Kick-off: guide robot with a screen face

A start-up that sells guiding and advertising in shopping centres wants its first robots among visitors this year. We plan 20 a year. The robot drives itself, shows people the way, talks with them, reads contactless visitor cards and lets the guard room look round through it.

What it has to do:
- Escort people at 0.5 m/s on the level and take the building's 1-in-12 ramps.
- Pass doorways 900 mm clear and turn on the spot in a service corridor 1,100 mm wide. Height at most 1,550 mm, mass at most 120 kg.
- Work three hours between charges. The charging stations exist: 24 V, two contacts side by side, 50 mm apart and 190 mm above the floor.
- Stay upright under a level push of 200 N at 1.1 m.
- Stop short of people, and of any downward step of 120 mm or more, on freshly mopped floors too. Anyone must be able to stop it by hand.
- Offer a touch picture at least 300 mm wide, wholly between 600 and 1,100 mm above the floor, so that children and wheelchair users reach it. The main display must have a VESA 100 mount, so that it can be replaced on site.
- Show running text that is legible at 8 m from every side, and pictures for the people who walk behind.

It works indoors, up to 30 °C, among children, trolleys and spilt drinks. No cables or sharp corners outside. One technician must be able to change the batteries without taking the robot apart.

Parts should cost no more than 15,000 euros a robot, and all new tooling together no more than 25,000 euros. We expect the look to change after the first season, so don't tie us to tools that we can't afford to throw away. Processes and suppliers are open.

## Design

**Standing up and turning round**

Two demands set the base: a 200 N push at 1.1 m, and a turn within 1,100 mm.

I first try three points on the floor: two driven wheels at one end, one caster at the other. With a footprint of 850 x 950 the wheels could stand at x = ±350 and the points 800 apart lengthwise. With the mass in the middle, the tipping edge passes 160 mm from it, and 120 kg resists only 1,177 x 0.16 / 1.1 = 171 N. Moving the mass toward the driven axle would cure that, but the robot turns about that axle, and its tail would sweep well beyond the corridor.

So the driven axle goes in the middle, with a caster at each corner. The plan is a rounded oblong, 796 x 882 over the bumpers, and it turns within a circle of about 0.92 m. The casters stand at x = ±245, y = ±262. Eight anti-tip feet hang outside them, 12 mm above the floor.

Six points need springs. At the foot of a 5 degree ramp, wheels fixed midway between the casters would hang 262 x tan 2.5° = 11 mm in the air. Each wheel therefore sits on a swing arm, 170 mm behind its pivot, that drops 15 mm and rises 23 mm between rubber stops. A spring of 19 N/mm, compressed 18 mm, gives 340 N at a 95 mm lever. That is 190 N at the tyre, and the drive's own weight brings it to about 240 N. The casters keep the other half of the robot's weight, which I want for stability.

The pivot lies only 45 mm above the floor, so a pull at the tyre changes its load by just 45/170 = 0.26 of that pull. The arm is 20 mm aluminium plate, milled, because its gearhead seat and bushes must be true to each other. It swings on a 12 mm steel pin in a milled block. Two dowels set the wheel's toe: one enters a round hole in the chassis, the other a slot that points at it.

**Driving and stopping**

On 5 degrees, 100 kg asks 86 N, plus about 15 N of rolling drag: 5 N m at each 200 mm wheel. A bought 150 W servo motor gives 0.48 x 40 x 0.85 = 16 N m through a 40:1 gearhead, which leaves torque for speeding up. At 3,000 rpm it does 0.79 m/s. The gearhead's bearings carry the wheel. They take 1,000 N against 240 + 6 x 23 = 378 N at full rise, though the tyre's middle stands 49 mm off the gearhead's face, so the supplier must confirm the rating there.

Tyres, not brakes, limit the stop. The brakes pull 2 x 0.3 x 40 / 0.1 = 240 N. On a wet floor, with friction of 0.25, the tyres pass 0.25 x 480 / 1.065 = 113 N. From the motors' 0.79 m/s that means 410 mm wet, too near the 440 mm that the step switches leave: a friction of 0.2 would use up the other 30 mm. So the safety relay is set to cap the speed at 0.6 m/s. With 0.1 s of delay, and 17 N lost to 1 degree of slope, 100 kg then stand in 0.6 x 0.1 + 100 x 0.6² / (2 x 96) = 0.25 m. The laser scanner's stop field reaches 500 mm.

For steps, laser distance switches look out 18 degrees downward from 103 mm up. They meet the floor 306 mm beyond the skirt, and an edge there is still 424 + 306 - 290 = 440 mm from the nearest a front caster can stand. Set to 570 mm, they trip at a drop of 570 x sin 18° - 103 = 73 mm. Five look ahead and two behind. Stop buttons, bumpers, scanner and these switches go straight to a safety relay, so a hung computer can't keep the robot moving.

A stop button on the back alone, 1,030 mm up, would be hard to reach from the front. A second one therefore sits in the bezel beside the screen, 780 mm up, where children and wheelchair users reach it. Its contacts lie in series with the first one's.

**Energy as ballast**

At 200 W, three hours take 600 Wh. A lithium pack would weigh perhaps 6 kg. Two 12 V 38 Ah lead batteries hold 912 Wh, of which I count on 600, and weigh 27.6 kg. They cost less, and their weight lies just where I want it: without those 22 kg the tipping push would fall by about a fifth, and I'd have to buy ballast. Lead it is. The batteries stand on a folded tray above the motors, and slide back to a hatch, through which they are lifted out.

**A frame that carries, a skin that doesn't**

An 8 mm laser-cut chassis plate carries four 30 x 30 aluminium posts, 1 m long, with two folded decks and a head ring. A welded frame would need a jig and be hard to change after the first season. The 200 N push puts about 200 N m on the posts' feet; over their 290 mm spacing that is some 340 N in each, little for an M8 screw.

The skin is where the tooling money decides. An injection mould for a shell a metre high would swallow the whole budget. Hand-laid glass fibre needs only cheap moulds, but many hours for every robot. I choose vacuum-formed ABS with a 3 mm wall. The barrel's rear half is its front half turned round, so one tool shape gives both shells and both aprons. The small fittings that must follow the barrel's curve (ears, pods, rear screens' bezels) are printed in nylon without tools.

Formed shells scatter in size. I bond their lugs on while the shells stand on the frame, which then serves as the jig. The price is that a replacement shell has to be bonded in place too.

**Faces, text and eyes**

A 17 inch touch monitor gives a picture of 338 x 270. Its centre is 855 mm up and it leans back 4 degrees, so it spans about 720 to 990 mm. A folded bracket carries it on the front posts by VESA 100; the bezel only frames it. The card reader lies in the bezel's chin, tilted up toward the hand. Two 10.4 inch screens are meant for the followers, 120 degrees round from the front.

For the running text, one curved display would be a special. Twelve flat LED tiles, 116 mm wide, close a ring at 220 mm radius behind a smoked acrylic window. They are 60 mm high; at a two-hundredth of the reading distance, 40 mm letters would do for 8 m.

The guards' eye is a bought pan-tilt camera under a clear globe on top. Tilting its 0.11 kg head asks less than 0.02 N m against 0.1. Panning asks less than 0.01 N m against 0.15. A sponge ring seals the globe to the dome, so that a spilt drink runs off outside.

**Leads and air**

The loom runs down the middle of the chassis in rubber-lined clips, with sheet guards over the tyres, and climbs the two rear posts. The motors' leads loop over the arms' pivots, where they move least. Carrying off 160 W at 10 K of warming takes about 48 m³/h; two 80 mm fans at the back must show that they deliver it.

**Putting it together**

Drives and casters go onto the chassis first, then the sensors and battery tray. Posts, decks and electronics form a tower that is set on top and wired. Screen, ticker and camera follow, and the skirts and shells close round them. The batteries then go in through the hatch, and rim, window, dome, door and cover close the robot. In service, the belly door and the hatch cover come off alone.

**Check against the brief**

- Doorway and corridor: met, 796 mm wide for 900 and about 0.92 m turning circle for 1.1. Height: met, 1,372 mm for 1,550.
- Mass: estimated at 100 kg of the 120 allowed, to which batteries of 48 Ah would add 27.6 x 10 / 38 = 7 kg; to be weighed.
- Speed and ramps: met by calculation. On a wet ramp the tyres pass about 120 N against 101 N, or 1.07 x 101 = 108 N with the heavier batteries, which is little in hand; at a friction of 0.2 they pass only about 96 N, too little without the grippier tread or higher tyre load named under Stopping. The robot must also meet a ramp's crest nearly square, or the step switches take it for a stair.
- Three hours: missed once the batteries age. New ones give 600 / 200 = 3.0 h, with no reserve; to be tested. Once they have lost a fifth, 2.4 h are left, so before release they must give way to ones of 38 / 0.8 = 48 Ah each. Aged, these too give only 3.0 h, so the 200 W must be measured first. Tray, room under the power deck, mass and grip on ramps still have to be worked out for these.
- Charging contacts: met, 50 mm apart and 190 mm up. The buyer must still confirm that the stations give lead batteries their 28 V or so, reach 14 mm over the bumper and can take the dock switch's magnet. VESA 100: met, though the head's covers and the front shell have to come off to change the display.
- Push: I estimate 220 N with the casters at their worst; to be tested. The near casters already lift from about 95 N, because the sprung tyres carry half the weight for braking. The body then heels a few degrees.
- Stopping: 250 mm wet against 440 mm to an edge and 500 mm to a person ahead; to be tested. At a friction of 0.2, and with the heavier batteries, the tyres pass 0.2 x 480 / 1.052 = 91 N, 1 degree of slope takes 18 N of it, and with 0.1 s of delay 107 kg stand in 0.6 x 0.1 + 107 x 0.6² / (2 x 73) = 0.32 m. Down a 5 degree ramp, though, the slope takes 1.07 x 86 = 92 N, and the robot slides on: before release it needs a grippier tread or more load on the tyres. Behind, only the range sensors see a person, and they are outside the safety circuit, so the robot backs at 0.06 m/s and the bumper stops it on touch. That is a miss, and calls for a second scanner there. Steps: the switches trip at a drop of 73 mm, met ahead and behind; none looks straight to the side, but in a turn on the spot the casters stay within 359 + 28 = 387 mm of the middle, less than half the robot's width, so none crosses an edge that the robot stands clear of. Stop by hand: met, by a button 780 mm up beside the screen and one 1,030 mm up on the back.
- Touch picture: met, 338 mm wide for 300, about 720 to 990 mm up within 600 to 1,100. Pictures for followers: only partly met. From straight behind, both screens are seen 180 - 120 = 60 degrees or more aslant, at half their width at best; they must move further round.
- Text at 8 m: to be tested through the smoked window.
- Talking, visitor cards, guards' view: speakers, microphone, reader and camera are in the model; to be tested on site.
- Spilt drinks and warmth at 30 °C: to be tested.
- No cables outside: met. No sharp corners: the forms are rounded, but the shells' trimmed edges are to be checked by hand.
- Battery change by one person: met through the hatch, though each weighs 13.8 kg, and one of 48 Ah would weigh about 13.8 x 48 / 38 = 17 kg. A lifting aid for the low sill is still to be chosen.
- Cost: not costed; parts and all forming tools must be added up against 15,000 and 25,000 euros. Lead batteries, one barrel tool, printed trim and flat or folded sheet serve it.

One more limit: the anti-tip feet clear the floor by only 12 mm, so higher sills are out of bounds; the buyer must name any on the routes.

The model doesn't yet hold the changes called for above, nor the larger batteries: it still has those of 38 Ah and their tray.

design.py (build123d, millimetres) builds the pieces and their assembly, and ends with product, the parts list, where each made piece names the folder of its shop programs. Its other words: bodies: what moves as one, the first standing still; joins: how the copies of a body hold; joints: a tree, each at 0 in the pose drawn; stops: copies that meet at the end of a range; couples: gears, screws, belts and cables; rolls: how it runs on the floor; springs: their two ends; cables: drawn only; order: each copy with the way it comes from, and how far; show: about six seconds of the product at work; along: threaded on before the wire is fixed; yearly: how many are made in a year; spec: the ratings, loads, sizes and flows of such a product; drives: what moves each axis; unit: two parts of one bought reducer or screw. Part 1 of 4:

FILE: design.py
"""Guide robot with a screen face. It faces -y; its left side is +x."""
import cmath
import math
from bisect import bisect
from functools import cache
from itertools import accumulate, combinations

from build123d import *


# ---------------------------------------------------------------- sizes of the skin
# Barrel rows: height, half width, half length, fullness (2 is an ellipse)
BARREL = [(100, 371, 418, 2.45), (230, 373, 418, 2.42), (360, 365, 415, 2.33), (490, 343, 394, 2.21), (620, 325, 365, 2.1),
          (750, 319, 343, 2.05), (880, 317, 329, 2.03), (1010, 314, 317, 2), (1140, 312, 312, 2), (1270, 312, 312, 2)]
WALL = 3.0                      # barrel, as formed
SEAM = 1.5                      # gap between shells
SEAM_DRAFT = 1.5                # degrees, where the halves meet
BOND = 0.05                     # adhesive line
FOOT_Z, TOP_Z = 131.5, 1130     # lower and upper edge of the barrel
APRON_Z, APRON_SIDE_Z = 256, 222
APRON_DIP = (258, 322)          # x between which the apron's seam drops
SKIRT = (380, 424, 2.58)        # half width, half length and fullness at the shoulder
SKIRT_Z, SKIRT_LOW, SKIRT_WALL, SKIRT_ROUND, SKIRT_LEDGE, SKIRT_DRAFT = 131, 52, 3.0, 7, 44, 3
WINDOW_W, WINDOW_H, WINDOW_Z, WINDOW_STEPS = 22, 30, 103, 6     # range sensor windows; steps to a quarter of the skirt
BUMPER_Z, BUMPER_H, BUMPER_OUT, LIP_Z = 64, 24, 13, 18
BUMPER_END, CAP_L = 22, 18      # each bumper stops short of the skirt's seam, and ends in a round cap
BAND_W, BAND_T = 40, 0.6        # round the bumper's middle
RIM_R, RIM_Z, RIM_H, RIM_BORE, RIM_WALL = 316.5, 1134, 16, 274, 3.0
TICKER_Z, TICKER_WALL, TICKER_BORE = 1204, 2.5, 234.5
TICKER = [(305, RIM_Z), (281, 1171), (253, TICKER_Z)]           # radius and height of the smoked band
DOME_R, DOME_TOP, DOME_WALL = 251, 1292, 3.4
DOME_SCREW_R = 220
GLOBE_R, GLOBE_Z, GLOBE_WALL, GLOBE_FLANGE, GLOBE_SCREW_R = 80, 1292, 2.0, 100, 93
CAMERA_DECK_Z, TILT_Z, CHEEK_SEAM = 1256, 1325, 33
FACE = Plane((0, -348, 856), (1, 0, 0), Vector(0, -1, 0).rotate(Axis.X, -4))     # the screen leans back 4 degrees
CUSHION = Plane((0, -348, 856), (1, 0, 0), Vector(0, -1, 0).rotate(Axis.X, -8))  # the bezel's crown leans further
BEZEL = [(0, 34, 0), (150, 34, 200), (212, 22, 60), (239, -3, 10), (247, -170, 0)]   # radius, height, corner
BEZEL_WIDER, BEZEL_WALL, BEZEL_FLAT = 1.015, 3.0, 7
SCOOP = [(-270, 52, 0), (-146, BEZEL_FLAT, 10), (150, BEZEL_FLAT, 15), (215, 48, 0)]
PICTURE = (338, 270)            # 17 inch, 5:4
SCREEN_W, SCREEN_H = PICTURE[0] + 4, PICTURE[1] + 4     # the bezel's opening
SURROUND = (362, 294, 18)       # black frame between bezel and monitor: width, height, corner
READER_DOWN, READER_W = 33, 46  # along the chin's slope
MIC_AT = (206, 26)
FRONT_STOP_AT = (-200, -75)     # on the flat of the bezel's right cheek, 780 above the floor
EAR_AZIMUTH, EAR_Z, EAR_W, EAR_H, EAR_OUT, EAR_SLOT = 57, 981, 96, 188, 21, 42
POD_AT, POD_YAW, POD_PITCH, POD_WALL = (254, -267, 611), 5, 33, 3
POD_RADII, LENS_RADII, LENS_DOWN = (82, 107, 24), (48, 86, 33), 12      # teardrops: round end, flanks, tip
DOOR_W, DOOR_LOW, DOOR_TOP, DOOR_ARC, DOOR_GAP = 352, 397, 592, 370, 2.5
LOCK_Z, NOTCH_W, NOTCH_LOW, NOTCH_Y = 570, 60, 555, -369
PLATE_W, PLATE_TOP, HEAT_Z, EYE_Z = 72, 377, 342, 301
SCALLOP_D, SCALLOP_Z = 16, 326  # in the low camera's boss, under the heat sensor
SIDE_AZIMUTH, SIDE_Z, SIDE_OUT, SIDE_W, SIDE_H = 120, 898, 10, 256, 374    # rear screens' bezels
SIDE_SCREEN = (158, 211)        # 10.4 inch, upright
SIDE_SLIT = (-112, -169, 5, 19)     # in the lower front corner of each rear bezel: x, y, width, depth
HATCH_LOW, HATCH_TOP = 260, 760     # service cover; the batteries pass through here
SIDE_CASE, SIDE_OPENING = (180, 236, 26), (188, 278)
SIDE_EARS, SIDE_BOSSES = (120, 252), (170, 324)
FACE_OPENING = [(50, 650, 8), (50, 690, 8), (187, 690, 12), (187, 1002, 12), (150, 1002, 30), (110, 1014, 30)]     # its half behind the bezel: x, z, corner
SLOT = (143, 188, 246, 270, -308)               # scanner slot: low, top, half widths there, y of its back
JAMB_Z, HATCH_SCREW_X = 490, 164
FAN_X, FAN_Z, FAN_Y, FAN_HOLES = 45, 830, 302, 71.5     # 80 mm fans
STOP_Z, KEY_Z, BUTTON_X, PANEL_HOLE = 1030, 945, 50, 22.5     # 22 mm panel devices, IEC 60947-5-1
CHARGE_X, CHARGE_Y, CHARGE_Z, DOCK_SWITCH_Z = 25, 369, 190, 152
LUG_H, LUG_REACH, LUG_HOLE, TAB = 20, 14, 8, (18, 24)
SNUG, BEZEL_GAP = 0.05, 0.6     # paint under screwed trim; gap round the bezel
SCREEN_R, READER_R = 3, 7       # corners that the router leaves
LOCK_D, LOCK_FLATS = 19, 16     # cam lock barrel
MIC_D, DOME_BORE, DOME_HOLE, GRILLE_T = 10, 85, 10, 1
SEAL_T, SEAL_LAP, SEAL_Z = 5.5, 10, 1275     # sponge seal in the dome's bore: the globe squeezes it by a third
PILOT = 2.8                     # for 3.5 tapping screws
PITCH = {3: 0.5, 4: 0.7, 5: 0.8, 6: 1, 8: 1.25, 12: 1, 19: 1, 22: 1}
CLINCH, STANDOFF_D = {4: (5.4, 7.9, 2), 5: (6.4, 8.7, 2), 6: (8.75, 11, 4)}, 4.2        # shank, body and height of clinch nuts
WASHERS = {4: (12, 4.3, 1.6), 5: (15, 5.3, 2), 6: (17, 6.4, 3)}      # DIN 7349: thick enough to bridge a slot or a wide hole
LEAD_IN = 0.5
EDGE_BREAK, GRILLE_BREAK = 0.3, 0.2     # on both faces of chassis plate, bumper rails and swing arms; of the ears' grilles

# ---------------------------------------------------------------- sizes of the running gear
WHEEL_D, WHEEL_W, RIM_D, TRACK = 200, 45, 170, 450
AXLE_Z = WHEEL_D / 2
CHASSIS_Z, CHASSIS_T = 100, 8
BASE = CHASSIS_Z + CHASSIS_T
CASTER_X, CASTER_Y, CASTER_D, CASTER_TRAIL, CASTER_HOLES = 245, 262, 75, 28, 52     # as far out as they can swivel inside the bumper's lip
CASTER_TURN, CASTER_ROOM = 45, 61       # their plates lie askew, clear of the sensors; radius of the bumper rail's notches
# An anti-tip foot stands on each side of each caster, just high enough to clear the foot and the crest of a 5 degree ramp.
# With them it takes a level push of 220 N at the head rim, and mostly 235 to 290, to overturn the robot; a fifth of its weight is 196 N.
FOOT_STEPS, FOOT_INSET, FOOT_D, FOOT_CLEAR, FOOT_THREAD, GLIDE_H = (2.25, 4.75), 25, 25, 12, 18, 8
# A wheel drops 15 and rises 23; between the casters the foot of a 5 degree ramp asks 11.3. More drop would only let the springs heel the body further.
ARM_X, ARM_T, DROOP, RISE = 180, 20, 5, 8
# The pivot lies low and far ahead, so that driving and braking change a tyre's load by only 0.26 of its pull
PIVOT_Y, PIVOT_Z, PIVOT_D, BUSH_D = -170, 45, 12, 14
PIVOT = (PIVOT_Y, PIVOT_Z - AXLE_Z)
BOSS_R, WEB, RECESS_D = 43, 8, 74       # the gearhead is screwed to a web between two recesses
SPRING_Y, SPRING_Z, ROD_YS, ROD_L = -75, 72, (-113, -140), 110
SEAT_T, SEAT_H, SEAT_THREAD = 3, 8, 11      # a spring seat's flange, its height with the spigot, and its screw's thread in the arm
BUMP_STOP, BUMP_Y, DROOP_STOP, DROOP_Y = (25, 10), 88, (20, 20), 72      # buffers under and on the chassis, between the arm's two tails
BUMP_FACE = [Vector(PIVOT) + Vector(BUMP_Y + y - PIVOT_Y, CHASSIS_Z - BUMP_STOP[1] - PIVOT_Z).rotate(Axis.Z, -RISE) for y in (13, -49)]    # level at full rise
ARM = [(-186, -41, 15), (-186, -73, 15), (-20, -44, 60), (BUMP_FACE[0].X, -61, 5), *((p.X, p.Y, r) for p, r in zip(BUMP_FACE, (2, 10))),
       (BOSS_R, 47, 7), (68, 49.2, 3), (68, 64, 3), (BOSS_R, 64, 20), (-BOSS_R, 32, BOSS_R), (-BOSS_R, SPRING_Z - AXLE_Z, 8), (-100, SPRING_Z - AXLE_Z, 20)]
# 19 N/mm, 340 N: each tyre carries 240 N, and 175 N at the foot of a 5 degree ramp; the casters keep half the weight, and stay down in a full stop.
# That is 6 N/mm at the tyre, stiff enough that the body heels only as far as it is pushed, and rights itself.
SPRING = {"wire": 4.5, "outer": 36, "active_coils": 7, "free_length": 86, "fitted_length": 68}
BAR_W, BAR_T = 36, 8
CLEVIS_W, CLEVIS_GAP, CLEVIS_H, CLEVIS_BACK, CLEVIS_ROOT, CLEVIS_NOSE = 52, 22.3, 42, PIVOT_Z - CHASSIS_Z, -33, 13     # the arm, faced to 20 +-0.05, and two bush flanges leave 0.2 to 0.4
CLEVIS_SCREWS, CLEVIS_DOWELS = [(0, -12), (0, 12)], [(-18, 0), (18, 0)]     # in plan, from the pivot's middle
CLEVIS_THREAD, DOWEL, DOWEL_IN = 14, (6, 16), 10     # two ISO 2338 dowels, pressed into the block, set the wheel's toe
DOWEL_SLOT = (8, 6.03)          # in the chassis the inner dowel enters a reamed hole, the outer one a slot that points at it
GEAR_RATIO, GEAR_PILOT, GEAR_PCD, GEAR_SHAFT = 40, 52, 62, 16       # size 70 planetary gearhead
# Along the axle, from the gearhead's face
COLLAR, SHAFT_END, HUB_END, WASHER_T = 8, 36, 37, 4
TREAD = TRACK / 2 - ARM_X + WEB / 2
GEAR_KEY, KEYWAY_TO = (5, 25, 22), 10.3     # DIN 6885 A for a 16 shaft: width, length, middle; floor of the hub's keyway
SHAFT_THREAD = 12.5             # DIN 332 M5
GLAND_LEAN = 60                 # the motor's glands point forward, under the battery tray

# ---------------------------------------------------------------- sizes of the frame and what it carries
POST, POST_X, POST_Y, POST_L, POST_CORE, POST_THREAD = 30, 145, 190, 1000, 6.8, 24
SHEET, THIN = 3, 2
DECK_W, DECK_LIP, DECK_SCREW, POWER_Z, DATA_Z = 470, 30, 19, 410, 640     # the batteries slide out under the power deck
HEAD_Z = BASE + POST_L + SHEET
TRUNK_X, TRUNK_Y, TRUNK_D = 177, 125, 58
# Rubber-lined P-clips, each with the bore of its bundle. On the chassis the loom keeps to the middle, between the motors.
CLIP_WALL, CLIP_TAB, CLIP_W = 2.5, 2, {4: 9, 6: 15}     # width by the size of the screw
MIDDLE_CLIPS = {"front": (16, -205), "ahead of motors": (20, -90), "behind motors": (20, 68)}      # bore, y
SIDE_CLIPS = {"flank": (7, 226, -204, -55), "cross": (8, 115, -265, -90), "rear": (8, 45, 245, 0), "side": (16, 90, 131, 90)}     # bore, x, y, azimuth
CORNER_CLIP = (6, -240, 145, 90)
POST_CLIPS = {230: 17, 340: 17, 525: 17, 685: 15}       # height on the rear posts, and bore
GUARD, GUARD_X, GUARD_FOOT, GUARD_HOLES = (244, 126, 80), 282, 18, (160, 11)    # wheel guard: length, height and depth
JAMB_BAR, JAMB_NOSE, JAMB_THREAD = 25, (12, 12), 16     # the spacer's foot spans the post's slot, and its nose enters the jamb
TILES, TILE_R, TILE_W, TILE_H, TILE_Z, TILE_HOLES = 12, 220, 116, 60, 1167, 44
CARRIER_SCREW_R, CAMERA_SCREW_R, CHARGE_SCREW_X, FOAM = 190, 40, 40, 15
SKIRT_SPACER, DOME_SPACER, CAMERA_SPACER, JAMB_SPACER, TRAY_SPACER, STRAP_SPACER, SHORT_SPACER = 20, 90, 140, 130, 90, 180, 30
MONITOR = (368, 306, 17, 61)    # 17 inch open-frame case: width, height, and its front and back behind the face
VESA = 100                      # VESA 100, M4
BRACKET_W, BRACKET_H, BRACKET_Z, BRACKET_HOLES = 240, 140, 846, 90
SCANNER_Y = -340
# Stair sensors look out and down through these skirt windows, and meet the floor 306 beyond the skirt. At their switching distance
# they pass the crest of a 5 degree ramp, met within 10 degrees of square, and take a drop of over 73 or a slope of over 6 degrees for a stair.
# On any forward course they see an edge 440 or more before a caster reaches it.
STAIR_STEPS, STAIR_DIP, STAIR_INSET, STAIR_SWITCH = (-4, -2, 0, 2, 4, 10, 14), 18, 11, 570
STAIR_CASE, STAIR_HOLES, HOLDER_DEEP = (11, 31, 20), 25.4, 39
BATTERY, BATTERY_YS, TRAY_PLAY = (197, 165, 170), (-68, 98), 1
TRAY_Z, TRAY_END, TRAY_X, TRAY_YS = 171, 350, 119, (-130, 100, 330)      # its floor bridges the motors and runs back to the hatch
STRAP_W, STRAP_LIP, STRAP_Y, TONGUE_W = 50, 18, 187, 30
CONNECTOR, CONNECTOR_X, CONNECTOR_Y, CONNECTOR_HOLES = (36, 46, 16), 55, 150, 19
RAIL_Y, RAIL_L, RAIL_GAP = 25, 440, 5        # top-hat rail, IEC 60715 35 x 7.5
BOARD, BOARD_HOLES, BOARD_AT, BOARD_UP = (130, 90, 1.6), (120, 80), (-70, 90), 9
BOARD_PLUGS = {"Range front": (-45, 36), "Range rear": (-20, 36), "Heat": (20, 36), "Computer": (45, 36),
               "Lamp left": (-45, -36), "Lamp right": (-25, -36), "Fan left": (-5, -36), "Fan right": (15, -36), "12 V in": (45, -36)}
# Bought electronics on the rail, from right to left: size, number of sockets
RAIL_UNITS = {"Safety relay": ((68, 120, 110), 24), "Brake relay": ((18, 90, 62), 6), "Contactor": ((45, 77, 80), 4), "Converter 5 V": ((53, 90, 55), 2),
              "Converter 12 V": ((40, 125, 102), 2), "Charge relay": ((35, 90, 58), 6), "Battery guard": ((35, 90, 58), 4),
              "Terminal block": ((42, 96, 48), 12), "Fuse block": ((54, 80, 65), 6)}
# On the decks: size, middle, number of sockets
FLAT_UNITS = {"Servo driver": ((115, 75, 30), [(110, -110, POWER_Z), (-110, -110, POWER_Z)], 6), "Computer": ((220, 150, 62), [(-70, -80, DATA_Z)], 14),
              "Motion controller": ((110, 70, 30), [(140, -120, DATA_Z)], 6), "Amplifier": ((90, 60, 28), [(140, -35, DATA_Z)], 6),
              "Distributor": ((120, 44, 30), [(72, 32, DATA_Z)], 12), "Wireless unit": ((100, 65, 26), [(78, 110, DATA_Z)], 2),
              "Ticker fuses": ((66, 40, 30), [(-110, 20, DATA_Z)], 6), "Tilt sensor": ((44, 40, 24), [(0, -140, POWER_Z)], 2),
              "Charge diode": ((44, 48, 26), [(0, -80, POWER_Z)], 2)}


# ---------------------------------------------------------------- drawing aids
UP = (Align.CENTER, Align.CENTER, Align.MIN)
DOWN = (Align.CENTER, Align.CENTER, Align.MAX)
CUT, KEEP = Mode.SUBTRACT, Mode.INTERSECT
SIDES = (1, -1)
HANDS = {1: "left", -1: "right"}


def at(point, z=(0, 0, 1), x=None):
    """A place from its origin and its z axis; x lies level unless it is given."""
    z = Vector(z).normalized()
    level = Vector(0, 0, 1).cross(z)
    return Plane(Vector(point), x or (level if level.length > 1e-6 else (1, 0, 0)), z).location


def spot(place, x=0, y=0, z=0):
    return (place * Pos(x, y, z)).position


def way(place, x=0, y=0, z=1):
    return spot(place, x, y, z) - place.position


def outward(azimuth):
    """Level direction, in degrees from straight ahead toward the left side."""
    return Vector(0, -1, 0).rotate(Axis.Z, azimuth)


def grid(w, h, x=0, y=0):
    return [(x + i * w / 2, y + j * h / 2) for j in SIDES for i in SIDES]


def ring(radius, count, start=0):
    return [tuple(Vector(radius, 0).rotate(Axis.Z, start + k * 360 / count))[:2] for k in range(count)]


def cut_holes(table, depth=60):
    """Through holes in the part being built, from {diameter: places}."""
    for d, places in table.items():
        with Locations(*places):
            Cylinder(d / 2, depth, mode=CUT)


def rounded(corners):
    """A face from corners (x, y, radius)."""
    points, edges, ends = [Vector(c[0], c[1]) for c in corners], [], []
    for k, p in enumerate(points):
        r = corners[k][2] if len(corners[k]) > 2 else 0
        a, b = (points[k - 1] - p).normalized(), (points[(k + 1) % len(points)] - p).normalized()
        half = math.radians(a.get_angle(b)) / 2
        ends.append((p + a * (r / math.tan(half)), p + (a + b).normalized() * (r / math.sin(half) - r), p + b * (r / math.tan(half))) if r else (p,))
    for k, end in enumerate(ends):
        if (end[0] - ends[k - 1][-1]).length > 1e-6:
            edges.append(Edge.make_line(ends[k - 1][-1], end[0]))
        if len(end) > 1:
            edges.append(Edge.make_three_point_arc(*end))
    face = Face(Wire(edges))
    return face if face.normal_at().Z > 0 else -face


def shifted(line, by):
    """An open line of corners (x, y, radius), moved to its right."""
    points, out = [Vector(c[0], c[1]) for c in line], []
    normals = [(b - a).normalized().cross(Vector(0, 0, 1)) for a, b in zip(points, points[1:])]
    for k, p in enumerate(points):
        m, n = normals[max(k - 1, 0)], normals[min(k, len(normals) - 1)]
        q = p + (m + n) * (by / (1 + m.dot(n)))
        out.append((q.X, q.Y, line[k][2] and line[k][2] + math.copysign(1, m.cross(n).Z) * by))
    return out


def turned(corners):
    """A solid of revolution about z from corners (radius, height, corner radius)."""
    with BuildPart() as body:
        with BuildSketch(Plane.XZ):
            add(rounded(corners))
        revolve(axis=Axis.Z)
    return body.part


def crown(line, inset=0):
    """The round body under a line that runs from the axis outward and down; with inset, the room inside its wall."""
    line = shifted(line, inset)
    return turned([*line, (0, line[-1][1])])


def teardrop(radii, inset=0):
    """The half at +x of a drop that points up, from three tangent arcs."""
    end, flank, tip = (r - inset for r in radii)
    lean = math.degrees(math.acos((flank - end) / (flank - tip)))
    with BuildSketch() as half:
        with BuildLine():
            low = CenterArc((0, 0), end, -90, 90)
            CenterArc((end - flank, 0), flank, 0, lean)
            top = CenterArc((0, (flank - tip) * math.sin(math.radians(lean))), tip, lean, 90 - lean)
            Line(top @ 1, low @ 0)
        make_face()
    return half.face()


def oval(a, b, n, azimuth):
    d = outward(azimuth)
    return d * (abs(d.X / a) ** n + abs(d.Y / b) ** n) ** (-1 / n)


def half_oval(z, a, b, n, da, db, run_out=15, draft=SEAM_DRAFT):
    """The front half of a level section, da and db inside its line, run out with draft past the middle."""
    bulge = 2 ** (0.5 - 1 / n)
    a, b, n = a - da, b - db, 1 / (0.5 - math.log2(((a + b) * bulge - da - db) / (a + b - da - db)))
    steps = [0, *range(2, 17), 18] if draft else list(range(19))
    points = [oval(a, b, n, k * 10 - 90) + Vector(0, 0, z) for k in steps]
    ends = [Vector(math.tan(math.radians(draft)), s) * a * math.pi / 18 for s in (-1, 1)]
    bow = Edge.make_spline(points, ends, parameters=steps, scale=False)
    back = [points[-1], Vector(a + 1, run_out, z), Vector(-a - 1, run_out, z), points[0]]
    return Wire([bow, *(Edge.make_line(p, q) for p, q in zip(back, back[1:]))])


@cache
def barrel(inset=0, rear=False):
    """The front or rear half of the body, so far inside its skin."""
    if rear:
        return barrel(inset).rotate(Axis.Z, 180)
    sections = []
    for k, (z, a, b, n) in enumerate(BARREL):
        low, high = BARREL[max(k - 1, 0)], BARREL[min(k + 1, len(BARREL) - 1)]
        da, db = (inset * math.hypot(1, (high[i] - low[i]) / (high[0] - low[0])) for i in (1, 2))
        sections.append(half_oval(z, a, b, n, da, db))
    return Solid.make_loft(sections)


@cache
def skin_face(inset, rear):
    return barrel(inset, rear).faces().sort_by(SortBy.AREA)[-1]


def on_skin(start, along, inset=0):
    """The place where a line from inside meets the skin, its z axis pointing out."""
    axis = Axis(start, along)
    hits = [h for rear in (False, True) for h in skin_face(inset, rear).find_intersection_points(axis)]
    point, normal = max(hits, key=lambda h: h[0].dot(axis.direction))
    return at(point, normal * math.copysign(1, normal.dot(axis.direction)))


@cache
def shell_wall(rear=False):
    with BuildPart() as wall:
        add(barrel(0, rear))
        add(barrel(WALL, rear), mode=CUT)
        with Locations((0, (250 + SEAM / 2) * (1 if rear else -1), FOOT_Z)):
            Box(900, 500, TOP_Z - FOOT_Z, align=UP, mode=KEEP)
    return wall.part


@cache
def on_skirt(step, inset=0, z=0):
    """The place on the skirt's shoulder line so many window steps from the front; its y axis points inward."""
    line = [oval(*SKIRT, k / 2) for k in range(721)]
    run = [0, *accumulate((b - a).length for a, b in zip(line, line[1:]))]
    s = run[-1] * (step / (4 * WINDOW_STEPS) % 1)
    k = bisect(run, s) - 1
    azimuth = (k + (s - run[k]) / (run[k + 1] - run[k])) / 2
    along = (oval(*SKIRT, azimuth + 0.1) - oval(*SKIRT, azimuth - 0.1)).normalized()
    return at(oval(*SKIRT, azimuth), x=along) * Pos(0, inset, z)


def mirrored(piece):
    with BuildPart() as other:
        add(piece)
        mirror(about=Plane.YZ, mode=Mode.REPLACE)
    return other.part


def other_side(place):
    p, z = place.position, way(place)
    return at((-p.X, p.Y, p.Z), (-z.X, z.Y, z.Z))


# ---------------------------------------------------------------- bodies and outlines of the skin
EAR = on_skin((0, 0, EAR_Z), outward(EAR_AZIMUTH))
POD = at(POD_AT, Vector(0, -1, 0).rotate(Axis.X, -POD_PITCH).rotate(Axis.Z, POD_YAW))
SIDE = on_skin((0, 0, SIDE_Z), outward(SIDE_AZIMUTH)) * Pos(0, 0, SIDE_OUT)
SCREEN = FACE.location
CHIN_SLOPE = math.degrees(math.atan2(SCOOP[0][1] - SCOOP[1][1], SCOOP[1][0] - SCOOP[0][0]))
READER = SCREEN * Pos(0, *SCOOP[1][:2]) * Rot(-CHIN_SLOPE, 0, 0) * Pos(0, -READER_DOWN)
FRONT_STOP = SCREEN * Pos(*FRONT_STOP_AT, BEZEL_FLAT)
LOCK = at((0, NOTCH_Y - 0.2, LOCK_Z), (0, -1, 0))


def behind(place, points):
    """Places on the barrel's inner face that lie behind these points of a fitting."""
    return [on_skin(spot(place, x, y, -150), way(place), WALL) for x, y in points]


def both(places):
    return [*places, *map(other_side, places)]


POD_ROOT = behind(POD, [(0, 0)])[0]
EAR_SCREWS = behind(EAR, [(0, s * (EAR_H / 2 - 16)) for s in SIDES])
POD_SCREWS = behind(POD_ROOT, ring(52, 3, 60))
CLEAT_SCREWS = behind(SCREEN, [(200, v) for v in (-38, 0, 38)])
SIDE_SCREWS = behind(SIDE, grid(*SIDE_BOSSES))
HATCH_SCREW = on_skin((HATCH_SCREW_X, 0, JAMB_Z), (0, -1, 0), WALL)
HATCH_SCREWS = [Rot(0, 0, 180) * place for place in both([HATCH_SCREW])]
STOP, KEY, RESET, RELEASE = (on_skin((x, 0, z), (0, 1, 0), WALL) for x, z in ((0, STOP_Z), (0, KEY_Z), (-BUTTON_X, KEY_Z), (BUTTON_X, KEY_Z)))
# Holes drilled square to the shells, by diameter
FRONT_HOLES = {4: both(EAR_SCREWS + POD_SCREWS + CLEAT_SCREWS), 24: both([POD_ROOT, *behind(EAR, [(0, 0)])])}
REAR_HOLES = {4: both(SIDE_SCREWS), PANEL_HOLE: [STOP, KEY, RESET, RELEASE]}
REAR_APRON_HOLES = {16: both([on_skin((CHARGE_X, 0, CHARGE_Z), (0, 1, 0), WALL)])}
HATCH_HOLES = {4.5: HATCH_SCREWS}
VENT = (56, 6)
FAN_VENTS = [(s * FAN_X, FAN_Z + 12 * k) for s in SIDES for k in range(-2, 3)]
HATCH_VENTS = [(x, JAMB_Z - 30 + 12 * k) for x in (-70, 0, 70) for k in range(6)]


def skirt_section(z, inset=0):
    flare = (SKIRT_Z - z) * math.tan(math.radians(SKIRT_DRAFT))
    return half_oval(z, *SKIRT, inset - flare, inset - flare, 15 + flare, 0)


def skirt_body(inset=0):
    """Half of the plinth under the barrel: drafted sides and a rounded shoulder."""
    with BuildPart() as body:
        add(Solid.make_loft([skirt_section(z, inset) for z in (SKIRT_LOW - 12, SKIRT_Z - inset)], True))
        fillet(body.faces().sort_by(Axis.Z)[-1].edges(), SKIRT_ROUND - inset)
    return body.part


def rim_body(inset=0):
    return crown([(0, RIM_Z, 0), (RIM_R, RIM_Z, 4.5), (RIM_R + 5, RIM_Z - 100, 0)], inset)


def ticker_body(inset=0):
    low, mid, top = (Vector(p) for p in TICKER)
    knee = mid * 2 - (low + top) / 2
    foot = low + (low - knee) * 0.6
    return crown([(0, top.Y, 0), (top.X, top.Y, 8), (knee.X, knee.Y, 200), (foot.X, foot.Y, 0)], inset)


def dome_body(inset=0):
    """A cap of a ball, turned down at its edge."""
    edge = TICKER_Z + 4
    lean = 2 * math.atan((DOME_TOP - edge) / DOME_R) - 0.02
    knee = DOME_R - (DOME_TOP - edge) / math.tan(lean)
    return crown([(0, DOME_TOP, 0), (knee, DOME_TOP, (knee - 1) / math.tan(lean / 2)), (DOME_R, edge, 6), (DOME_R + 2.5, TICKER_Z - 36, 0)], inset)


def globe_body(inset=0):
    foot = CAMERA_DECK_Z + GLOBE_WALL
    return crown([(0, GLOBE_Z + GLOBE_R, 0), (GLOBE_R - 3.5, GLOBE_Z + GLOBE_R, GLOBE_R), (GLOBE_R + 2.5, foot, 2), (GLOBE_FLANGE + 12, foot, 5), (GLOBE_FLANGE + 13, foot - 12, 0)], inset)


def creases(part, plane):
    """The sharp edges of a part that lie in front of a plane."""
    normals = {}
    for face in part.faces():
        for edge in face.edges():
            normals.setdefault(edge, []).append(face.normal_at(edge @ 0.5))
    return [edge for edge, n in normals.items() if n[0].get_angle(n[-1]) > 5 and plane.to_local_coords(edge @ 0.5).Z > 0]


def bezel_body(inset=0):
    """A round cushion, scooped flat across the screen, which lies in a bevelled well."""
    scoop = shifted(SCOOP, inset)
    with BuildPart() as body:
        add(CUSHION.location * crown(BEZEL, inset).rotate(Axis.Z, 90).transform_geometry(Matrix([[BEZEL_WIDER, 0, 0, 0], [0, 1, 0, 0], [0, 0, 1, 0]])))
        with BuildSketch(Plane(FACE.origin, FACE.y_dir, FACE.x_dir)):
            add(rounded([*scoop, (scoop[-1][0], 90), (scoop[0][0], 90)]))
        extrude(amount=300, both=True, mode=CUT)
        fillet(creases(body.part, FACE.offset(0.5 - inset)), 9 - inset)
        for height, grow in ((0, 1), (BEZEL_FLAT + 0.5, 9)):
            with BuildSketch(FACE.offset(height - inset)):
                RectangleRounded(SCREEN_W + 2 * grow + 0.8 * inset, SCREEN_H + 2 * grow + 0.8 * inset, SCREEN_R + grow + 0.4 * inset)
        loft(mode=CUT)
        fillet(creases(body.part, FACE.offset(0.5 - inset)), 5 - inset)
    return body.part


def door_body(inset=0):
    """The belly, with the flat-bottomed notch for the lock."""
    with BuildPart() as body:
        add(barrel(inset))
        for depth, grow in ((0, 0), (20, 21)):
            with BuildSketch(Plane.XZ.offset(depth - NOTCH_Y - inset)):
                with Locations((0, NOTCH_LOW + 35)):
                    RectangleRounded(NOTCH_W + 2 * grow + 0.8 * inset, 70 + 2 * grow + 0.8 * inset, 4 + grow + 0.4 * inset)
        loft(mode=CUT)
    return body.part


def door_outline(grow=0):
    with BuildSketch() as outline:
        with Locations((0, DOOR_LOW - grow)):
            Rectangle(DOOR_W + 2 * grow, 300, align=(Align.CENTER, Align.MIN))
        with Locations((0, DOOR_TOP + DOOR_ARC)):
            Circle(DOOR_ARC - grow, mode=CUT)
        fillet(outline.vertices().group_by(Axis.Y)[0], 46 + grow)
        fillet(outline.vertices().group_by(Axis.Y)[-1], 36 + grow)
    return outline.face()


def lock_outline():
    """Double-D hole for a 19 mm cam lock: its flats keep the barrel from turning."""
    with BuildSketch() as outline:
        with Locations((0, LOCK_Z)):
            Circle(LOCK_D / 2 + 0.3)
            Rectangle(LOCK_FLATS + 0.4, 30, mode=KEEP)
        fillet(outline.edges().filter_by(GeomType.LINE).vertices(), 2.5)
    return outline.face()


def hatch_outline(grow=0):
    x = DOOR_W / 2 + grow
    return rounded([(-x, HATCH_LOW - grow, 40 + grow), (x, HATCH_LOW - grow, 40 + grow), (x, HATCH_TOP + grow, 40 + grow), (-x, HATCH_TOP + grow, 40 + grow)])


def plate_outline(grow=0, low=APRON_Z + SEAM / 2):
    x = PLATE_W / 2 + grow
    return rounded([(-x, low), (x, low), (x, PLATE_TOP + grow, x), (-x, PLATE_TOP + grow, x)])


def apron_outline(grow):
    """Seen from the front: all that lies under the apron's seam."""
    half = [(APRON_DIP[0], APRON_Z, 70), (APRON_DIP[1], APRON_SIDE_Z, 40), (400, APRON_SIDE_Z, 0)]
    seam = shifted([*((-x, z, r) for x, z, r in half[::-1]), *half], -grow)
    return rounded([*seam, (400, 100), (-400, 100)])


def symmetric(half):
    """A face from the corners of its half at +x."""
    return rounded([*half, *((-c[0], *c[1:]) for c in half[::-1])])


def slot_outline(grow=0):
    low, top, narrow, wide, _ = SLOT
    return symmetric(shifted([(0, low, 0), (narrow, low, 16), (wide, top, 6), (0, top, 0)], grow)[1:3])


def face_outline():
    return symmetric(FACE_OPENING)


def ledge_outline():
    """The open middle of a skirt half."""
    points = [on_skirt(k / 2, SKIRT_LEDGE).position for k in range(-2 * WINDOW_STEPS - 2, 2 * WINDOW_STEPS + 3)]
    arcs = [Edge.make_three_point_arc(*points[k:k + 3]) for k in range(0, len(points) - 2, 2)]
    return Face(Wire([*arcs, Edge.make_line(points[-1], points[0])]))


SKIRT_WINDOWS = [on_skirt(k, -4.6, WINDOW_Z) for k in range(1 - WINDOW_STEPS, WINDOW_STEPS)]     # axes of the windows' flared sides


def bezel_openings():
    """Screen, card reader, microphone and stop button, as seen along the bezel's draw."""
    screen, reader = (CUSHION.location.inverse() * place * Pos(0, 0, -BEZEL_WALL / 2) for place in (SCREEN, READER))

    def pane(place, w, h, r):
        y, h = place.position.Y, way(place, 0, h, BEZEL_WALL).Y
        return symmetric([(w / 2, y - h / 2, r), (w / 2, y + h / 2, r)])

    mic = Pos(MIC_AT[0], spot(screen, *MIC_AT, BEZEL_FLAT).Y) * Face(Wire.make_circle(MIC_D / 2))
    stop = Pos(FRONT_STOP_AT[0], spot(screen, *FRONT_STOP_AT, BEZEL_FLAT).Y) * Face(Wire.make_circle(PANEL_HOLE / 2))
    return {"screen": pane(screen, SCREEN_W, SCREEN_H, SCREEN_R), "reader": pane(reader, READER_W, READER_W, READER_R), "microphone": mic, "stop button": stop}


def side_openings():
    """Behind the rear screens' bezels, as seen from behind; they pass the wall aslant, so their size holds on its inner face at the rear edge."""
    w, h = SIDE_OPENING
    corners = [on_skin(spot(SIDE, i * w / 2, j * h / 2, -150), way(SIDE), WALL if i > 0 else 0).position for i, j in ((1, 1), (-1, 1), (-1, -1), (1, -1))]
    return [rounded([(s * p.X, p.Z, 11) for p in corners]) for s in SIDES]


def lug_place(start, along, z):
    """A lug that stands at this height against the barrel's inner face; its y axis points inward."""
    wall = min((on_skin(Vector(start) + Vector(0, 0, z + h), along, WALL) for h in (0, LUG_H)), key=lambda p: p.position.dot(along))
    return at((wall.position.X, wall.position.Y, z), x=way(wall, 1, 0, 0)) * Pos(0, LUG_REACH + BOND)


HALF_TURNS = [Rot(0, 0, 0), Rot(0, 0, 180)]
FOOT_LUGS = [lug_place(on_skirt(k, 100).position, way(on_skirt(k), 0, -1, 0), SKIRT_Z) for k in (-5.5, -3.5, 3.5, 5.5)]
HEAD_LUGS = [lug_place((0, 0, 0), outward(azimuth), HEAD_Z) for azimuth in (-72, 0, 72)]
SKIRT_SCREWS = [on_skirt(k, 34, SKIRT_Z) for k in (-4.5, -1.5, 1.5, 4.5)]
DOME_SCREWS = [Rot(0, 0, turn) * Pos(DOME_SCREW_R, 0) for turn in (0, 90, 180)]


def all_round(places):
    return [turn * place for turn in HALF_TURNS for place in places]


def plan(places):
    return [(p.position.X, p.position.Y) for p in places]


# ---------------------------------------------------------------- formed shells
def make_front_shell():
    with BuildPart() as shell:
        add(shell_wall())
        with BuildSketch(Plane.XZ):
            add([apron_outline(SEAM / 2), plate_outline(SEAM, APRON_SIDE_Z), door_outline(DOOR_GAP), face_outline()])
        extrude(amount=500, mode=CUT)
        cut_holes(FRONT_HOLES, 16)
    return shell.part


def make_apron():
    with BuildPart() as apron:
        add(shell_wall())
        with BuildSketch(Plane.XZ):
            add(apron_outline(-SEAM / 2))
            add(slot_outline(), mode=CUT)
        extrude(amount=500, mode=KEEP)
    return apron.part


def make_rear_shell():
    with BuildPart() as shell:
        add(shell_wall(True))
        split(bisect_by=Plane.XY.offset(APRON_SIDE_Z + SEAM / 2))
        with BuildSketch(Plane.XZ):     # hatch, screens and fan outlets
            add([hatch_outline(SEAM), *side_openings()])
            with Locations(*FAN_VENTS):
                SlotOverall(*VENT)
        extrude(amount=-500, mode=CUT)
        cut_holes(REAR_HOLES, 16)
    return shell.part


def make_rear_apron():
    with BuildPart() as apron:
        add(shell_wall(True))
        split(bisect_by=Plane.XY.offset(APRON_SIDE_Z - SEAM / 2), keep=Keep.BOTTOM)
        cut_holes(REAR_APRON_HOLES, 16)     # for the charging pins
    return apron.part


def make_service_cover():
    with BuildPart() as cover:
        add(shell_wall(True))
        with BuildSketch(Plane.XZ):
            add(hatch_outline())
            with Locations(*HATCH_VENTS):
                SlotOverall(*VENT, mode=CUT)
        extrude(amount=-500, mode=KEEP)
        cut_holes(HATCH_HOLES, 16)
    return cover.part


def make_belly_door():
    with BuildPart() as door:
        add(door_body())
        add(door_body(WALL), mode=CUT)
        with BuildSketch(Plane.XZ):
            add(door_outline())
            add(lock_outline(), mode=CUT)
        extrude(amount=500, mode=KEEP)
    return door.part


def make_skirt():
    with BuildPart() as skirt:
        add(skirt_body())
        add(skirt_body(SKIRT_WALL), mode=CUT)
        with Locations((0, -250 - SEAM / 2, SKIRT_LOW)):
            Box(900, 500, 200, align=UP, mode=KEEP)
        with BuildSketch():
            add(ledge_outline())
        extrude(amount=200, mode=CUT)
        cut_holes({WINDOW_W: SKIRT_WINDOWS}, WINDOW_H)
        cut_holes({5.5: SKIRT_SCREWS + FOOT_LUGS}, 16)
    return skirt.part


def make_face_bezel():
    with BuildPart() as bezel:
        add(bezel_body())
        add(bezel_body(BEZEL_WALL), mode=CUT)
        add(barrel(-BEZEL_GAP), mode=CUT)
        with BuildSketch(CUSHION):
            add(list(bezel_openings().values()))
        extrude(amount=40, both=True, mode=CUT)
    return bezel.part


def make_head_rim():
    with BuildPart() as rim:
        add(rim_body())
        add(rim_body(RIM_WALL), mode=CUT)
        split(bisect_by=Plane.XY.offset(RIM_Z - RIM_H))
        cut_holes({2 * RIM_BORE: [(0, 0, RIM_Z)], 5.5: all_round(HEAD_LUGS)})
    return rim.part


def make_ticker_window():
    with BuildPart() as window:
        add(ticker_body())
        add(ticker_body(TICKER_WALL), mode=CUT)
        split(bisect_by=Plane.XY.offset(RIM_Z))
        cut_holes({2 * TICKER_BORE: [(0, 0, TICKER_Z)]})
    return window.part


def make_dome():
    with BuildPart() as dome:
        add(dome_body())
        add(dome_body(DOME_WALL), mode=CUT)
        split(bisect_by=Plane.XY.offset(TICKER_Z + 2 * SNUG))
        cut_holes({2 * DOME_BORE: [(0, 0)], DOME_HOLE: DOME_SCREWS}, 3000)
    return dome.part


def make_camera_globe():
    with BuildPart() as globe:
        add(globe_body())
        add(globe_body(GLOBE_WALL), mode=CUT)
        Cylinder(GLOBE_FLANGE, 3000, mode=KEEP)
        cut_holes({5.5: ring(GLOBE_SCREW_R, 3, 90)}, 3000)
    return globe.part


def make_globe_seal():
    """Bought: its lap is stuck under the dome, and its bead fills the gap round the globe flush, so that a spill runs off outside."""
    bore = DOME_BORE - SEAL_T
    with BuildPart() as lap:
        add(Pos(0, 0, SEAL_Z) * make_tube(2 * (DOME_BORE + SEAL_LAP), 2 * DOME_BORE - 2, DOME_TOP - SEAL_Z))
        add(dome_body(DOME_WALL + BOND), mode=KEEP)
    with BuildPart() as seal:
        add(turned([(bore, SEAL_Z + 2.5), (bore + 2.5, SEAL_Z), (DOME_BORE, SEAL_Z), (DOME_BORE, DOME_TOP), (bore, DOME_TOP)]))
        add(dome_body(), mode=KEEP)
        add(lap.part)
    return seal.part


# ---------------------------------------------------------------- printed and cut trim
GRILLE = (EAR_H - EAR_W + EAR_SLOT + 6, EAR_SLOT)
GRILLE_UP, SPEAKER_UP, SPEAKER_HOLES = 13.5, 9.5, 112
EAR_POCKET, EAR_POCKET_R, EAR_WALL = (104, 21), 7, 3        # a hollow on each side of the speaker
LAMP_DECK, SENSOR_PAD_Y, SENSOR_HOLES = 50, -398, 38
SIDE_EAR_DEPTH = 11


@cache
def make_left_ear():
    with BuildPart() as blank:
        with BuildSketch(Plane.XY.offset(-10)):
            SlotOverall(EAR_H, EAR_W, rotation=90)
        extrude(amount=EAR_OUT + 10)
        fillet(blank.edges().group_by(Axis.Z)[-1], 15)
        with BuildSketch(Plane.XY.offset(GRILLE_UP)):
            SlotOverall(*GRILLE, rotation=90)
        extrude(amount=20, mode=CUT)
        fillet(blank.faces().sort_by(Axis.Z)[-1].inner_wires()[0].edges(), 7)
        with BuildSketch(Plane.XY.offset(SPEAKER_UP)):     # speaker seat
            SlotOverall(GRILLE[0] - 6, EAR_SLOT - 6, rotation=90)
        extrude(amount=10, mode=CUT)
        with BuildSketch(Plane.XY.offset(GRILLE_UP)):
            SlotOverall(98, 29, rotation=90)
        extrude(amount=-30, mode=CUT)
        with BuildSketch(Plane.XY.offset(GRILLE_UP)):
            with GridLocations(EAR_W - 2 * EAR_WALL - EAR_POCKET[1], 0, 2, 1):
                SlotOverall(*EAR_POCKET, rotation=90)
        extrude(amount=-30, mode=CUT)
        fillet(blank.edges(Select.LAST).group_by(Axis.Z)[-1], EAR_POCKET_R)     # the wall stays even under the rounded rim
        cut_holes({2.3: [(0, s * SPEAKER_HOLES / 2) for s in SIDES]})
    with BuildPart() as ear:
        add(EAR * blank.part)
        add(barrel(-SNUG), mode=CUT)
        cut_holes({PILOT: EAR_SCREWS}, 28)
    return ear.part


def make_right_ear():
    return mirrored(make_left_ear())


def make_ear_grille():
    with BuildPart() as grille:
        with BuildSketch():
            SlotOverall(GRILLE[0] - 1, GRILLE[1] - 1, rotation=90)
            with GridLocations(6, 6, 5, 17):
                Circle(1.25, mode=CUT)
        extrude(amount=GRILLE_T)
    return grille.part


def pod_body(inset=0):
    with BuildPart() as body:
        with BuildSketch(Plane.XY.rotated((0, 90, 0))):
            add(teardrop(POD_RADII, inset))
        revolve(axis=Axis.Y)
    return body.part


def lens_outline(inset=0):
    with BuildSketch() as outline:
        with Locations((0, -LENS_DOWN)):
            add(teardrop(LENS_RADII, inset))
        mirror(about=Plane.YZ)
    return outline.face()


@cache
def make_left_pod():
    with BuildPart() as room:
        add(POD * pod_body(POD_WALL))
        split(bisect_by=Plane(POD).offset(LAMP_DECK - POD_WALL), keep=Keep.BOTTOM)
        add(barrel(-POD_WALL), mode=CUT)
        cut_holes({10: POD_SCREWS}, 34)
    with BuildPart() as pod:
        add(POD * pod_body())
        add(barrel(-SNUG), mode=CUT)
        add(room.part, mode=CUT)
        with BuildSketch(Plane(POD).offset(LAMP_DECK)):
            add(lens_outline())
        extrude(amount=40, mode=CUT)
        bosses = [POD * Pos(s * SENSOR_HOLES / 2, 0, LAMP_DECK) for s in SIDES]     # the lamp is screwed in from behind
        with Locations(*bosses):
            Cylinder(4, 7, align=UP)
        cut_holes({PILOT: POD_SCREWS, 23: [POD * Pos(0, 0, LAMP_DECK)], 2.3: bosses}, 40)
        cut_holes({57: [POD * Pos(0, 0, -24)]}, 90)
    return pod.part


def make_right_pod():
    return mirrored(make_left_pod())


def make_pod_lens():
    with BuildPart() as room:
        add(pod_body(0.5))
        with BuildSketch():
            add(lens_outline(3))
        extrude(amount=100, mode=KEEP)
    with BuildPart() as lens:
        add(pod_body(-1.5))
        with BuildSketch(Plane.XY.offset(LAMP_DECK)):
            add(lens_outline(0.5))
        extrude(amount=40, mode=KEEP)
        add(room.part, mode=CUT)
    return lens.part


@cache
def make_left_rear_bezel():
    with BuildPart() as room:
        with BuildSketch(Plane.XY.offset(-3)):
            RectangleRounded(SIDE_W - 6, SIDE_H - 6, 47)
        extrude(amount=-70)
        fillet(room.edges().group_by(Axis.Z)[-1], 15)
        cut_holes({16: grid(*SIDE_BOSSES)}, 200)
        cut_holes({9: grid(*SIDE_EARS)}, 2 * SIDE_EAR_DEPTH)
    with BuildPart() as blank:
        with BuildSketch():
            RectangleRounded(SIDE_W, SIDE_H, 50)
        extrude(amount=-60)
        fillet(blank.edges().group_by(Axis.Z)[-1], 18)
        add(room.part, mode=CUT)
        with BuildSketch():
            RectangleRounded(*SIDE_SCREEN, 3)
        extrude(amount=-5, mode=CUT)
        with BuildSketch():
            with Locations(SIDE_SLIT[:2]):
                SlotOverall(3 * SIDE_SLIT[2], SIDE_SLIT[2])
        extrude(amount=-SIDE_SLIT[3], mode=CUT)
        cut_holes({2.3: [(x, y, -SIDE_EAR_DEPTH) for x, y in grid(*SIDE_EARS)]}, 17)
    with BuildPart() as bezel:
        add(SIDE * blank.part)
        add(barrel(-SNUG, True), mode=CUT)
        cut_holes({PILOT: SIDE_SCREWS}, 30)
    return bezel.part


def make_right_rear_bezel():
    return mirrored(make_left_rear_bezel())


def make_lower_plate():
    """Flush in its notch, bonded by a flange behind the shell; it carries the heat sensor and the low camera."""
    eye = on_skin((0, 0, EYE_Z), (0, -1, 0)).position
    with BuildPart() as flange:
        with BuildSketch(Plane.XZ.offset(-SENSOR_PAD_Y + 6)):
            add(plate_outline(11))
        extrude(amount=40)
        add(barrel(WALL + BOND), mode=KEEP)
    with BuildPart() as boss:
        add(turned([(0, -5), (23, -5), (18, 13, 5), (11, 13), (9, 9), (0, 9)]))
        cut_holes({SCALLOP_D: [(0, SCALLOP_Z - EYE_Z)]})
    with BuildPart() as plate:
        with BuildSketch(Plane.XZ.offset(-SENSOR_PAD_Y)):
            add(plate_outline())
        extrude(amount=40)
        add(barrel(), mode=KEEP)
        add(flange.part)
        add(at(eye, (0, -1, 0)) * boss.part)
        for z, d in ((HEAT_Z, 22.5), (EYE_Z, 17.5)):
            cut_holes({d: [at((0, SENSOR_PAD_Y, z), (0, 1, 0))]}, 100)
            cut_holes({2.3: [at((s * SENSOR_HOLES / 2, SENSOR_PAD_Y, z), (0, 1, 0)) for s in SIDES]}, 20)
    return plate.part


@cache
def make_left_slot_liner():
    low, top, _, _, back = SLOT
    with BuildPart() as liner:
        with BuildSketch(Plane.XZ.offset(-back - 2.5)):
            add(slot_outline(8))
        extrude(amount=130)
        add(barrel(WALL + 3), mode=CUT)
        with BuildSketch(Plane.XZ.offset(-back - 2.5)):
            add(slot_outline(2.5))
        extrude(amount=125)
        add(barrel(WALL + BOND), mode=KEEP)
        with BuildSketch(Plane.XZ.offset(-back)):
            add(slot_outline())
        extrude(amount=130, mode=CUT)
        with Locations((0, SCANNER_Y - 27, top - 6)):
            Box(54, 100, 80, align=(Align.CENTER, Align.MIN, Align.MAX), mode=CUT)
        split(bisect_by=Plane.YZ.offset(0.2))
    return liner.part


def make_right_slot_liner():
    return mirrored(make_left_slot_liner())


JAMB_SEAT = at((POST_X, -POST_Y - POST / 2 - JAMB_SPACER, JAMB_Z), (0, -1, 0))


@cache
def make_left_jamb():
    """Bonded beside a door opening: the door's stop, and the socket by which the shell sits on its spacer."""
    with BuildPart() as jamb:
        with BuildSketch(Plane(JAMB_SEAT).offset(-10)):
            with Locations((21, 0)):
                RectangleRounded(70, 36, 6)
        extrude(amount=60)
        add(barrel(WALL + BOND), mode=KEEP)
        add(JAMB_SEAT * turned([(0, -10), (8, -10), (6.2, -7), (6.2, 0), (3.3, 0), (3.3, 8), (9.3, 8), (9.3, 60), (0, 60)]), mode=CUT)
        cut_holes({5: [HATCH_SCREW]}, 22)
    return jamb.part


def make_right_jamb():
    return mirrored(make_left_jamb())


@cache
def make_left_bezel_cleat():
    """Bonded in the bezel's cheek and screwed from inside the shell; the left one holds the microphone."""
    cheek = FACE.offset(BEZEL_FLAT - BEZEL_WALL)
    with BuildPart() as room:
        with BuildSketch(cheek.offset(-4)):
            with Locations((MIC_AT[0] - 8, 0)):
                Rectangle(40, 100)
        extrude(amount=-130)
        add(barrel(-12), mode=CUT)
    with BuildPart() as cleat:
        with BuildSketch(cheek):
            with Locations((MIC_AT[0] - 2, 0)):
                RectangleRounded(30, 106, 3)
        extrude(amount=-130)
        add(barrel(-SNUG), mode=CUT)
        add(room.part, mode=CUT)
        cut_holes({PILOT: CLEAT_SCREWS, MIC_D: [SCREEN * Pos(*MIC_AT)]}, 34)
    return cleat.part


def make_right_bezel_cleat():
    return mirrored(make_left_bezel_cleat())


def make_shell_lug():
    """Bonded with its shell standing on the frame; the wide hole lets it slide up to the wall before its screw is drawn tight."""
    with BuildPart() as lug:
        with BuildSketch():
            add(symmetric([(16, -LUG_REACH - 1), (16, -LUG_REACH + 4), (9, -LUG_REACH + 7, 3), (9, 9, 8)]))
            with Locations((0, 300 - LUG_REACH)):
                Circle(300, mode=KEEP)
            Circle(LUG_HOLE / 2, mode=CUT)
        extrude(amount=LUG_H)
    return lug.part


def make_dome_boss():
    with BuildPart() as boss:     # bonded while the dome rests on the ticker window, which takes up their tolerances
        add(Pos(DOME_SCREW_R, 0, HEAD_Z + DOME_SPACER) * turned([(2.75, 0), (14, 0), (14, 45), (DOME_HOLE / 2, 45), (DOME_HOLE / 2, 5), (2.75, 5)]))
        add(dome_body(DOME_WALL + BOND).rotate(Axis.Z, 90), mode=KEEP)
    return boss.part


def make_seam_tab():
    """Bonded behind one shell's edge, it keeps the next one, or a door, flush; on the belly door it is a hook."""
    with BuildPart() as tab:
        with BuildSketch():
            RectangleRounded(*TAB, 2)
        extrude(amount=WALL)
    return tab.part


def make_reader_window():
    with BuildPart() as window:
        with BuildSketch():
            RectangleRounded(READER_W - 0.6, READER_W - 0.6, READER_R)
        extrude(amount=BEZEL_WALL)
    return window.part


def make_screen_surround():
    with BuildPart() as surround:
        with BuildSketch():
            RectangleRounded(*SURROUND)
            RectangleRounded(PICTURE[0] + 2, PICTURE[1] + 2, SCREEN_R, mode=CUT)
        extrude(amount=FOAM)
    return surround.part


FANS = at((0, FAN_Y, FAN_Z), (0, -1, 0))

def make_fan_duct():
    with BuildPart() as duct:
        with BuildSketch(FANS):
            RectangleRounded(2 * FAN_X + 88, 88, 6)
            with GridLocations(2 * FAN_X, 0, 2, 1):
                RectangleRounded(77, 77, 26, mode=CUT)
        extrude(amount=-60)
        add(barrel(WALL + BOND, True), mode=KEEP)
        cut_holes({PILOT: [FANS * Pos(x, y) for s in SIDES for x, y in grid(FAN_HOLES, FAN_HOLES, s * FAN_X)]}, 20)
    return duct.part


# ---------------------------------------------------------------- running gear
def make_swing_arm():
    with BuildPart() as arm:
        with BuildSketch():
            add(rounded(ARM))
        extrude(amount=ARM_T / 2, both=True)
        cut_holes({RECESS_D: [(0, 0, s * ARM_T / 2) for s in SIDES]}, ARM_T - WEB)
        cut_holes({GEAR_PILOT: [(0, 0)], BUSH_D: [PIVOT]})
        chamfer([e for e in arm.edges() if e.is_closed and e.radius < GEAR_PCD / 2], LEAD_IN)
        cut_holes({5.5: ring(GEAR_PCD / 2, 4, 45)})
        add(at((SPRING_Y, SPRING_Z - AXLE_Z, 0), (0, 1, 0)) * tapped_hole(6, SEAT_THREAD), mode=CUT)
    return arm.part


def tapped_hole(d, depth):
    """A blind thread from z = 0 down, with its core hole and the drill's point."""
    core, end = (d - PITCH[d]) / 2, depth + 3 * PITCH[d]
    return turned([(0, 0), (0, -end - 0.6 * core), (core, -end), (core, -depth), (d / 2, -depth), (d / 2, 0)])


def clevis_outline():
    w, gap = CLEVIS_W / 2, CLEVIS_GAP / 2
    return symmetric([(w, CLEVIS_BACK, 2), (w, CLEVIS_NOSE, 3), (gap, CLEVIS_NOSE, 1), (gap, CLEVIS_ROOT, 8.5)])


CLEVIS_TOP = at((0, CLEVIS_BACK, CLEVIS_H / 2), (0, -1, 0))      # the face that lies under the chassis


def make_pivot_block():
    r, deep = DOWEL[0] / 2, DOWEL_IN
    with BuildPart() as block:
        with BuildSketch():
            add(clevis_outline())
        extrude(amount=CLEVIS_H)
        cut_holes({PIVOT_D: [at((0, 0, CLEVIS_H / 2), (1, 0, 0))]}, 100)
        add([CLEVIS_TOP * Pos(p) * tapped_hole(8, CLEVIS_THREAD) for p in CLEVIS_SCREWS], mode=CUT)
        add([CLEVIS_TOP * Pos(p) * turned([(0, 0), (0, -deep - 0.6 * r), (r, -deep), (r, 0)]) for p in CLEVIS_DOWELS], mode=CUT)
    return block.part


# Turned pieces as (radius, height), from the lower end upward; grooves as (diameter, from, to)
PIN = [(7.5, -3), (8, -2.5), (8, 0), (5.98, 0), (5.98, CLEVIS_W + 4), (5, CLEVIS_W + 5)]
PIN_GROOVE = (9, CLEVIS_W + 0.4, CLEVIS_W + 1.55)       # DIN 6799
SPIGOT_R, LEG_L = SPRING["outer"] / 2 - SPRING["wire"] - 0.3, CHASSIS_Z - SHORT_SPACER - CHASSIS_T - GLIDE_H - FOOT_CLEAR
SEAT = [(18.5, 0), (19, LEAD_IN), (19, SEAT_T), (SPIGOT_R, SEAT_T), (SPIGOT_R, SEAT_T + 1), (SPIGOT_R - 1.2, SEAT_H)]
LEG = [(FOOT_D / 2 - LEAD_IN, 0), (FOOT_D / 2, LEAD_IN), (FOOT_D / 2, LEG_L - LEAD_IN), (FOOT_D / 2 - LEAD_IN, LEG_L)]
JAMB_SHOULDER = JAMB_SPACER - JAMB_NOSE[1]
JAMB_PILLAR = [(JAMB_BAR / 2 - LEAD_IN, 0), (JAMB_BAR / 2, LEAD_IN), (JAMB_BAR / 2, JAMB_SHOULDER - 10), (JAMB_NOSE[0] / 2, JAMB_SHOULDER),
               (JAMB_NOSE[0] / 2, JAMB_SPACER - LEAD_IN), (JAMB_NOSE[0] / 2 - LEAD_IN, JAMB_SPACER)]


def solid_section(line):
    return rounded([(0, line[0][1]), *line, (0, line[-1][1])])


def make_pivot_pin():
    d, low, high = PIN_GROOVE
    with BuildPart() as pin:
        with BuildSketch(Plane.XZ):
            add(solid_section(PIN))
            with Locations((d / 2, low)):
                Rectangle(5, high - low, align=Align.MIN, mode=CUT)
        revolve(axis=Axis.Z)
    return pin.part


def make_spring_seat():
    """It carries the whole end coil and centres it by a short, tapered spigot; the working coils touch nothing."""
    with BuildPart() as seat:
        with BuildSketch(Plane.XZ):
            add(solid_section(SEAT))
        revolve(axis=Axis.Z)
        cut_holes({6.6: [(0, 0)]})
    return seat.part


def make_anti_tip_leg():
    with BuildPart() as leg:
        with BuildSketch(Plane.XZ):
            add(solid_section(LEG))
        revolve(axis=Axis.Z)
        rod(8 - PITCH[8], 0, LEG_L, CUT)
        cut_holes({8: [(0, 0, 0), (0, 0, LEG_L)]}, 2 * FOOT_THREAD)
    return leg.part


def make_hub_washer():
    with BuildPart() as washer:
        Cylinder(14, WASHER_T, align=UP)
        cut_holes({5.5: [(0, 0)]})
    return washer.part


def make_spring_bar():
    rods = [(0, y - SPRING_Y) for y in ROD_YS]
    with BuildPart() as bar:
        with BuildSketch():
            add(symmetric([(BAR_W / 2, rods[1][1] - 13, 8), (BAR_W / 2, BAR_W / 2, 8)]))
        extrude(amount=BAR_T)
        cut_holes({9: rods, 6: [(0, 0)]})
    return bar.part


# ---------------------------------------------------------------- frame
POSTS = grid(2 * POST_X, 2 * POST_Y)
CASTERS = grid(2 * CASTER_X, 2 * CASTER_Y)
CASTER_PLATES = [Pos(c) * Rot(0, 0, CASTER_TURN) for c in CASTERS]
CASTER_SCREWS = plan(plate * Pos(h) for plate in CASTER_PLATES for h in grid(CASTER_HOLES, CASTER_HOLES))
RANGER_STEPS = [[k for k in range(middle + 1 - WINDOW_STEPS, middle + WINDOW_STEPS) if k not in STAIR_STEPS] for middle in (0, 2 * WINDOW_STEPS)]
RANGERS = [on_skirt(k) for half in RANGER_STEPS for k in half]
STAIRS = [on_skirt(k) for k in STAIR_STEPS]
STAIR_EYE = at((2, STAIR_INSET, WINDOW_Z), Vector(0, -1, 0).rotate(Axis.X, STAIR_DIP))      # in its holder
STAIR_SCREWS = [at((STAIR_CASE[0] / 2, s * STAIR_HOLES / 2, 3 - STAIR_CASE[2]), (1, 0, 0)) for s in SIDES]
SCANNER_HOLES = [(20 * s, SCANNER_Y + 20 * s) for s in SIDES]
CHARGE_HOLES = [(30 * s, CHARGE_Y - 28) for s in SIDES]
TRAY_HOLES = [(s * TRAY_X, y) for s in SIDES for y in TRAY_YS]
PIVOT_SCREWS, PIVOT_DOWELS = ([(s * ARM_X + x, PIVOT_Y + y) for s in SIDES for x, y in holes] for holes in (CLEVIS_SCREWS, CLEVIS_DOWELS))
INNER_DOWELS, OUTER_DOWELS = [p for p in PIVOT_DOWELS if abs(p[0]) < ARM_X], [p for p in PIVOT_DOWELS if abs(p[0]) > ARM_X]
GUSSET_HOLE, RANGER_HOLE, HOLDER_HOLE, BUMPER_WAY, EARTH = 21, 35, 46, (305, 150), (245, 140)
BUMPER_SCREWS = [on_skirt(s * k, 22) for s in SIDES for k in (0.5, 4.3, 5.7)]
FEET = [on_skirt(s * k, FOOT_INSET) for s in SIDES for k in FOOT_STEPS]
GUARD_SCREWS = grid(2 * (GUARD_X + GUARD_HOLES[1]), GUARD_HOLES[0])


def clip_seat(bore, screw):
    """The underside of a P-clip's tab at its screw, seen from its loop, which lies along z."""
    r = bore / 2 + CLIP_WALL
    return at((r + screw + 3, -r, 0), (0, 1, 0))
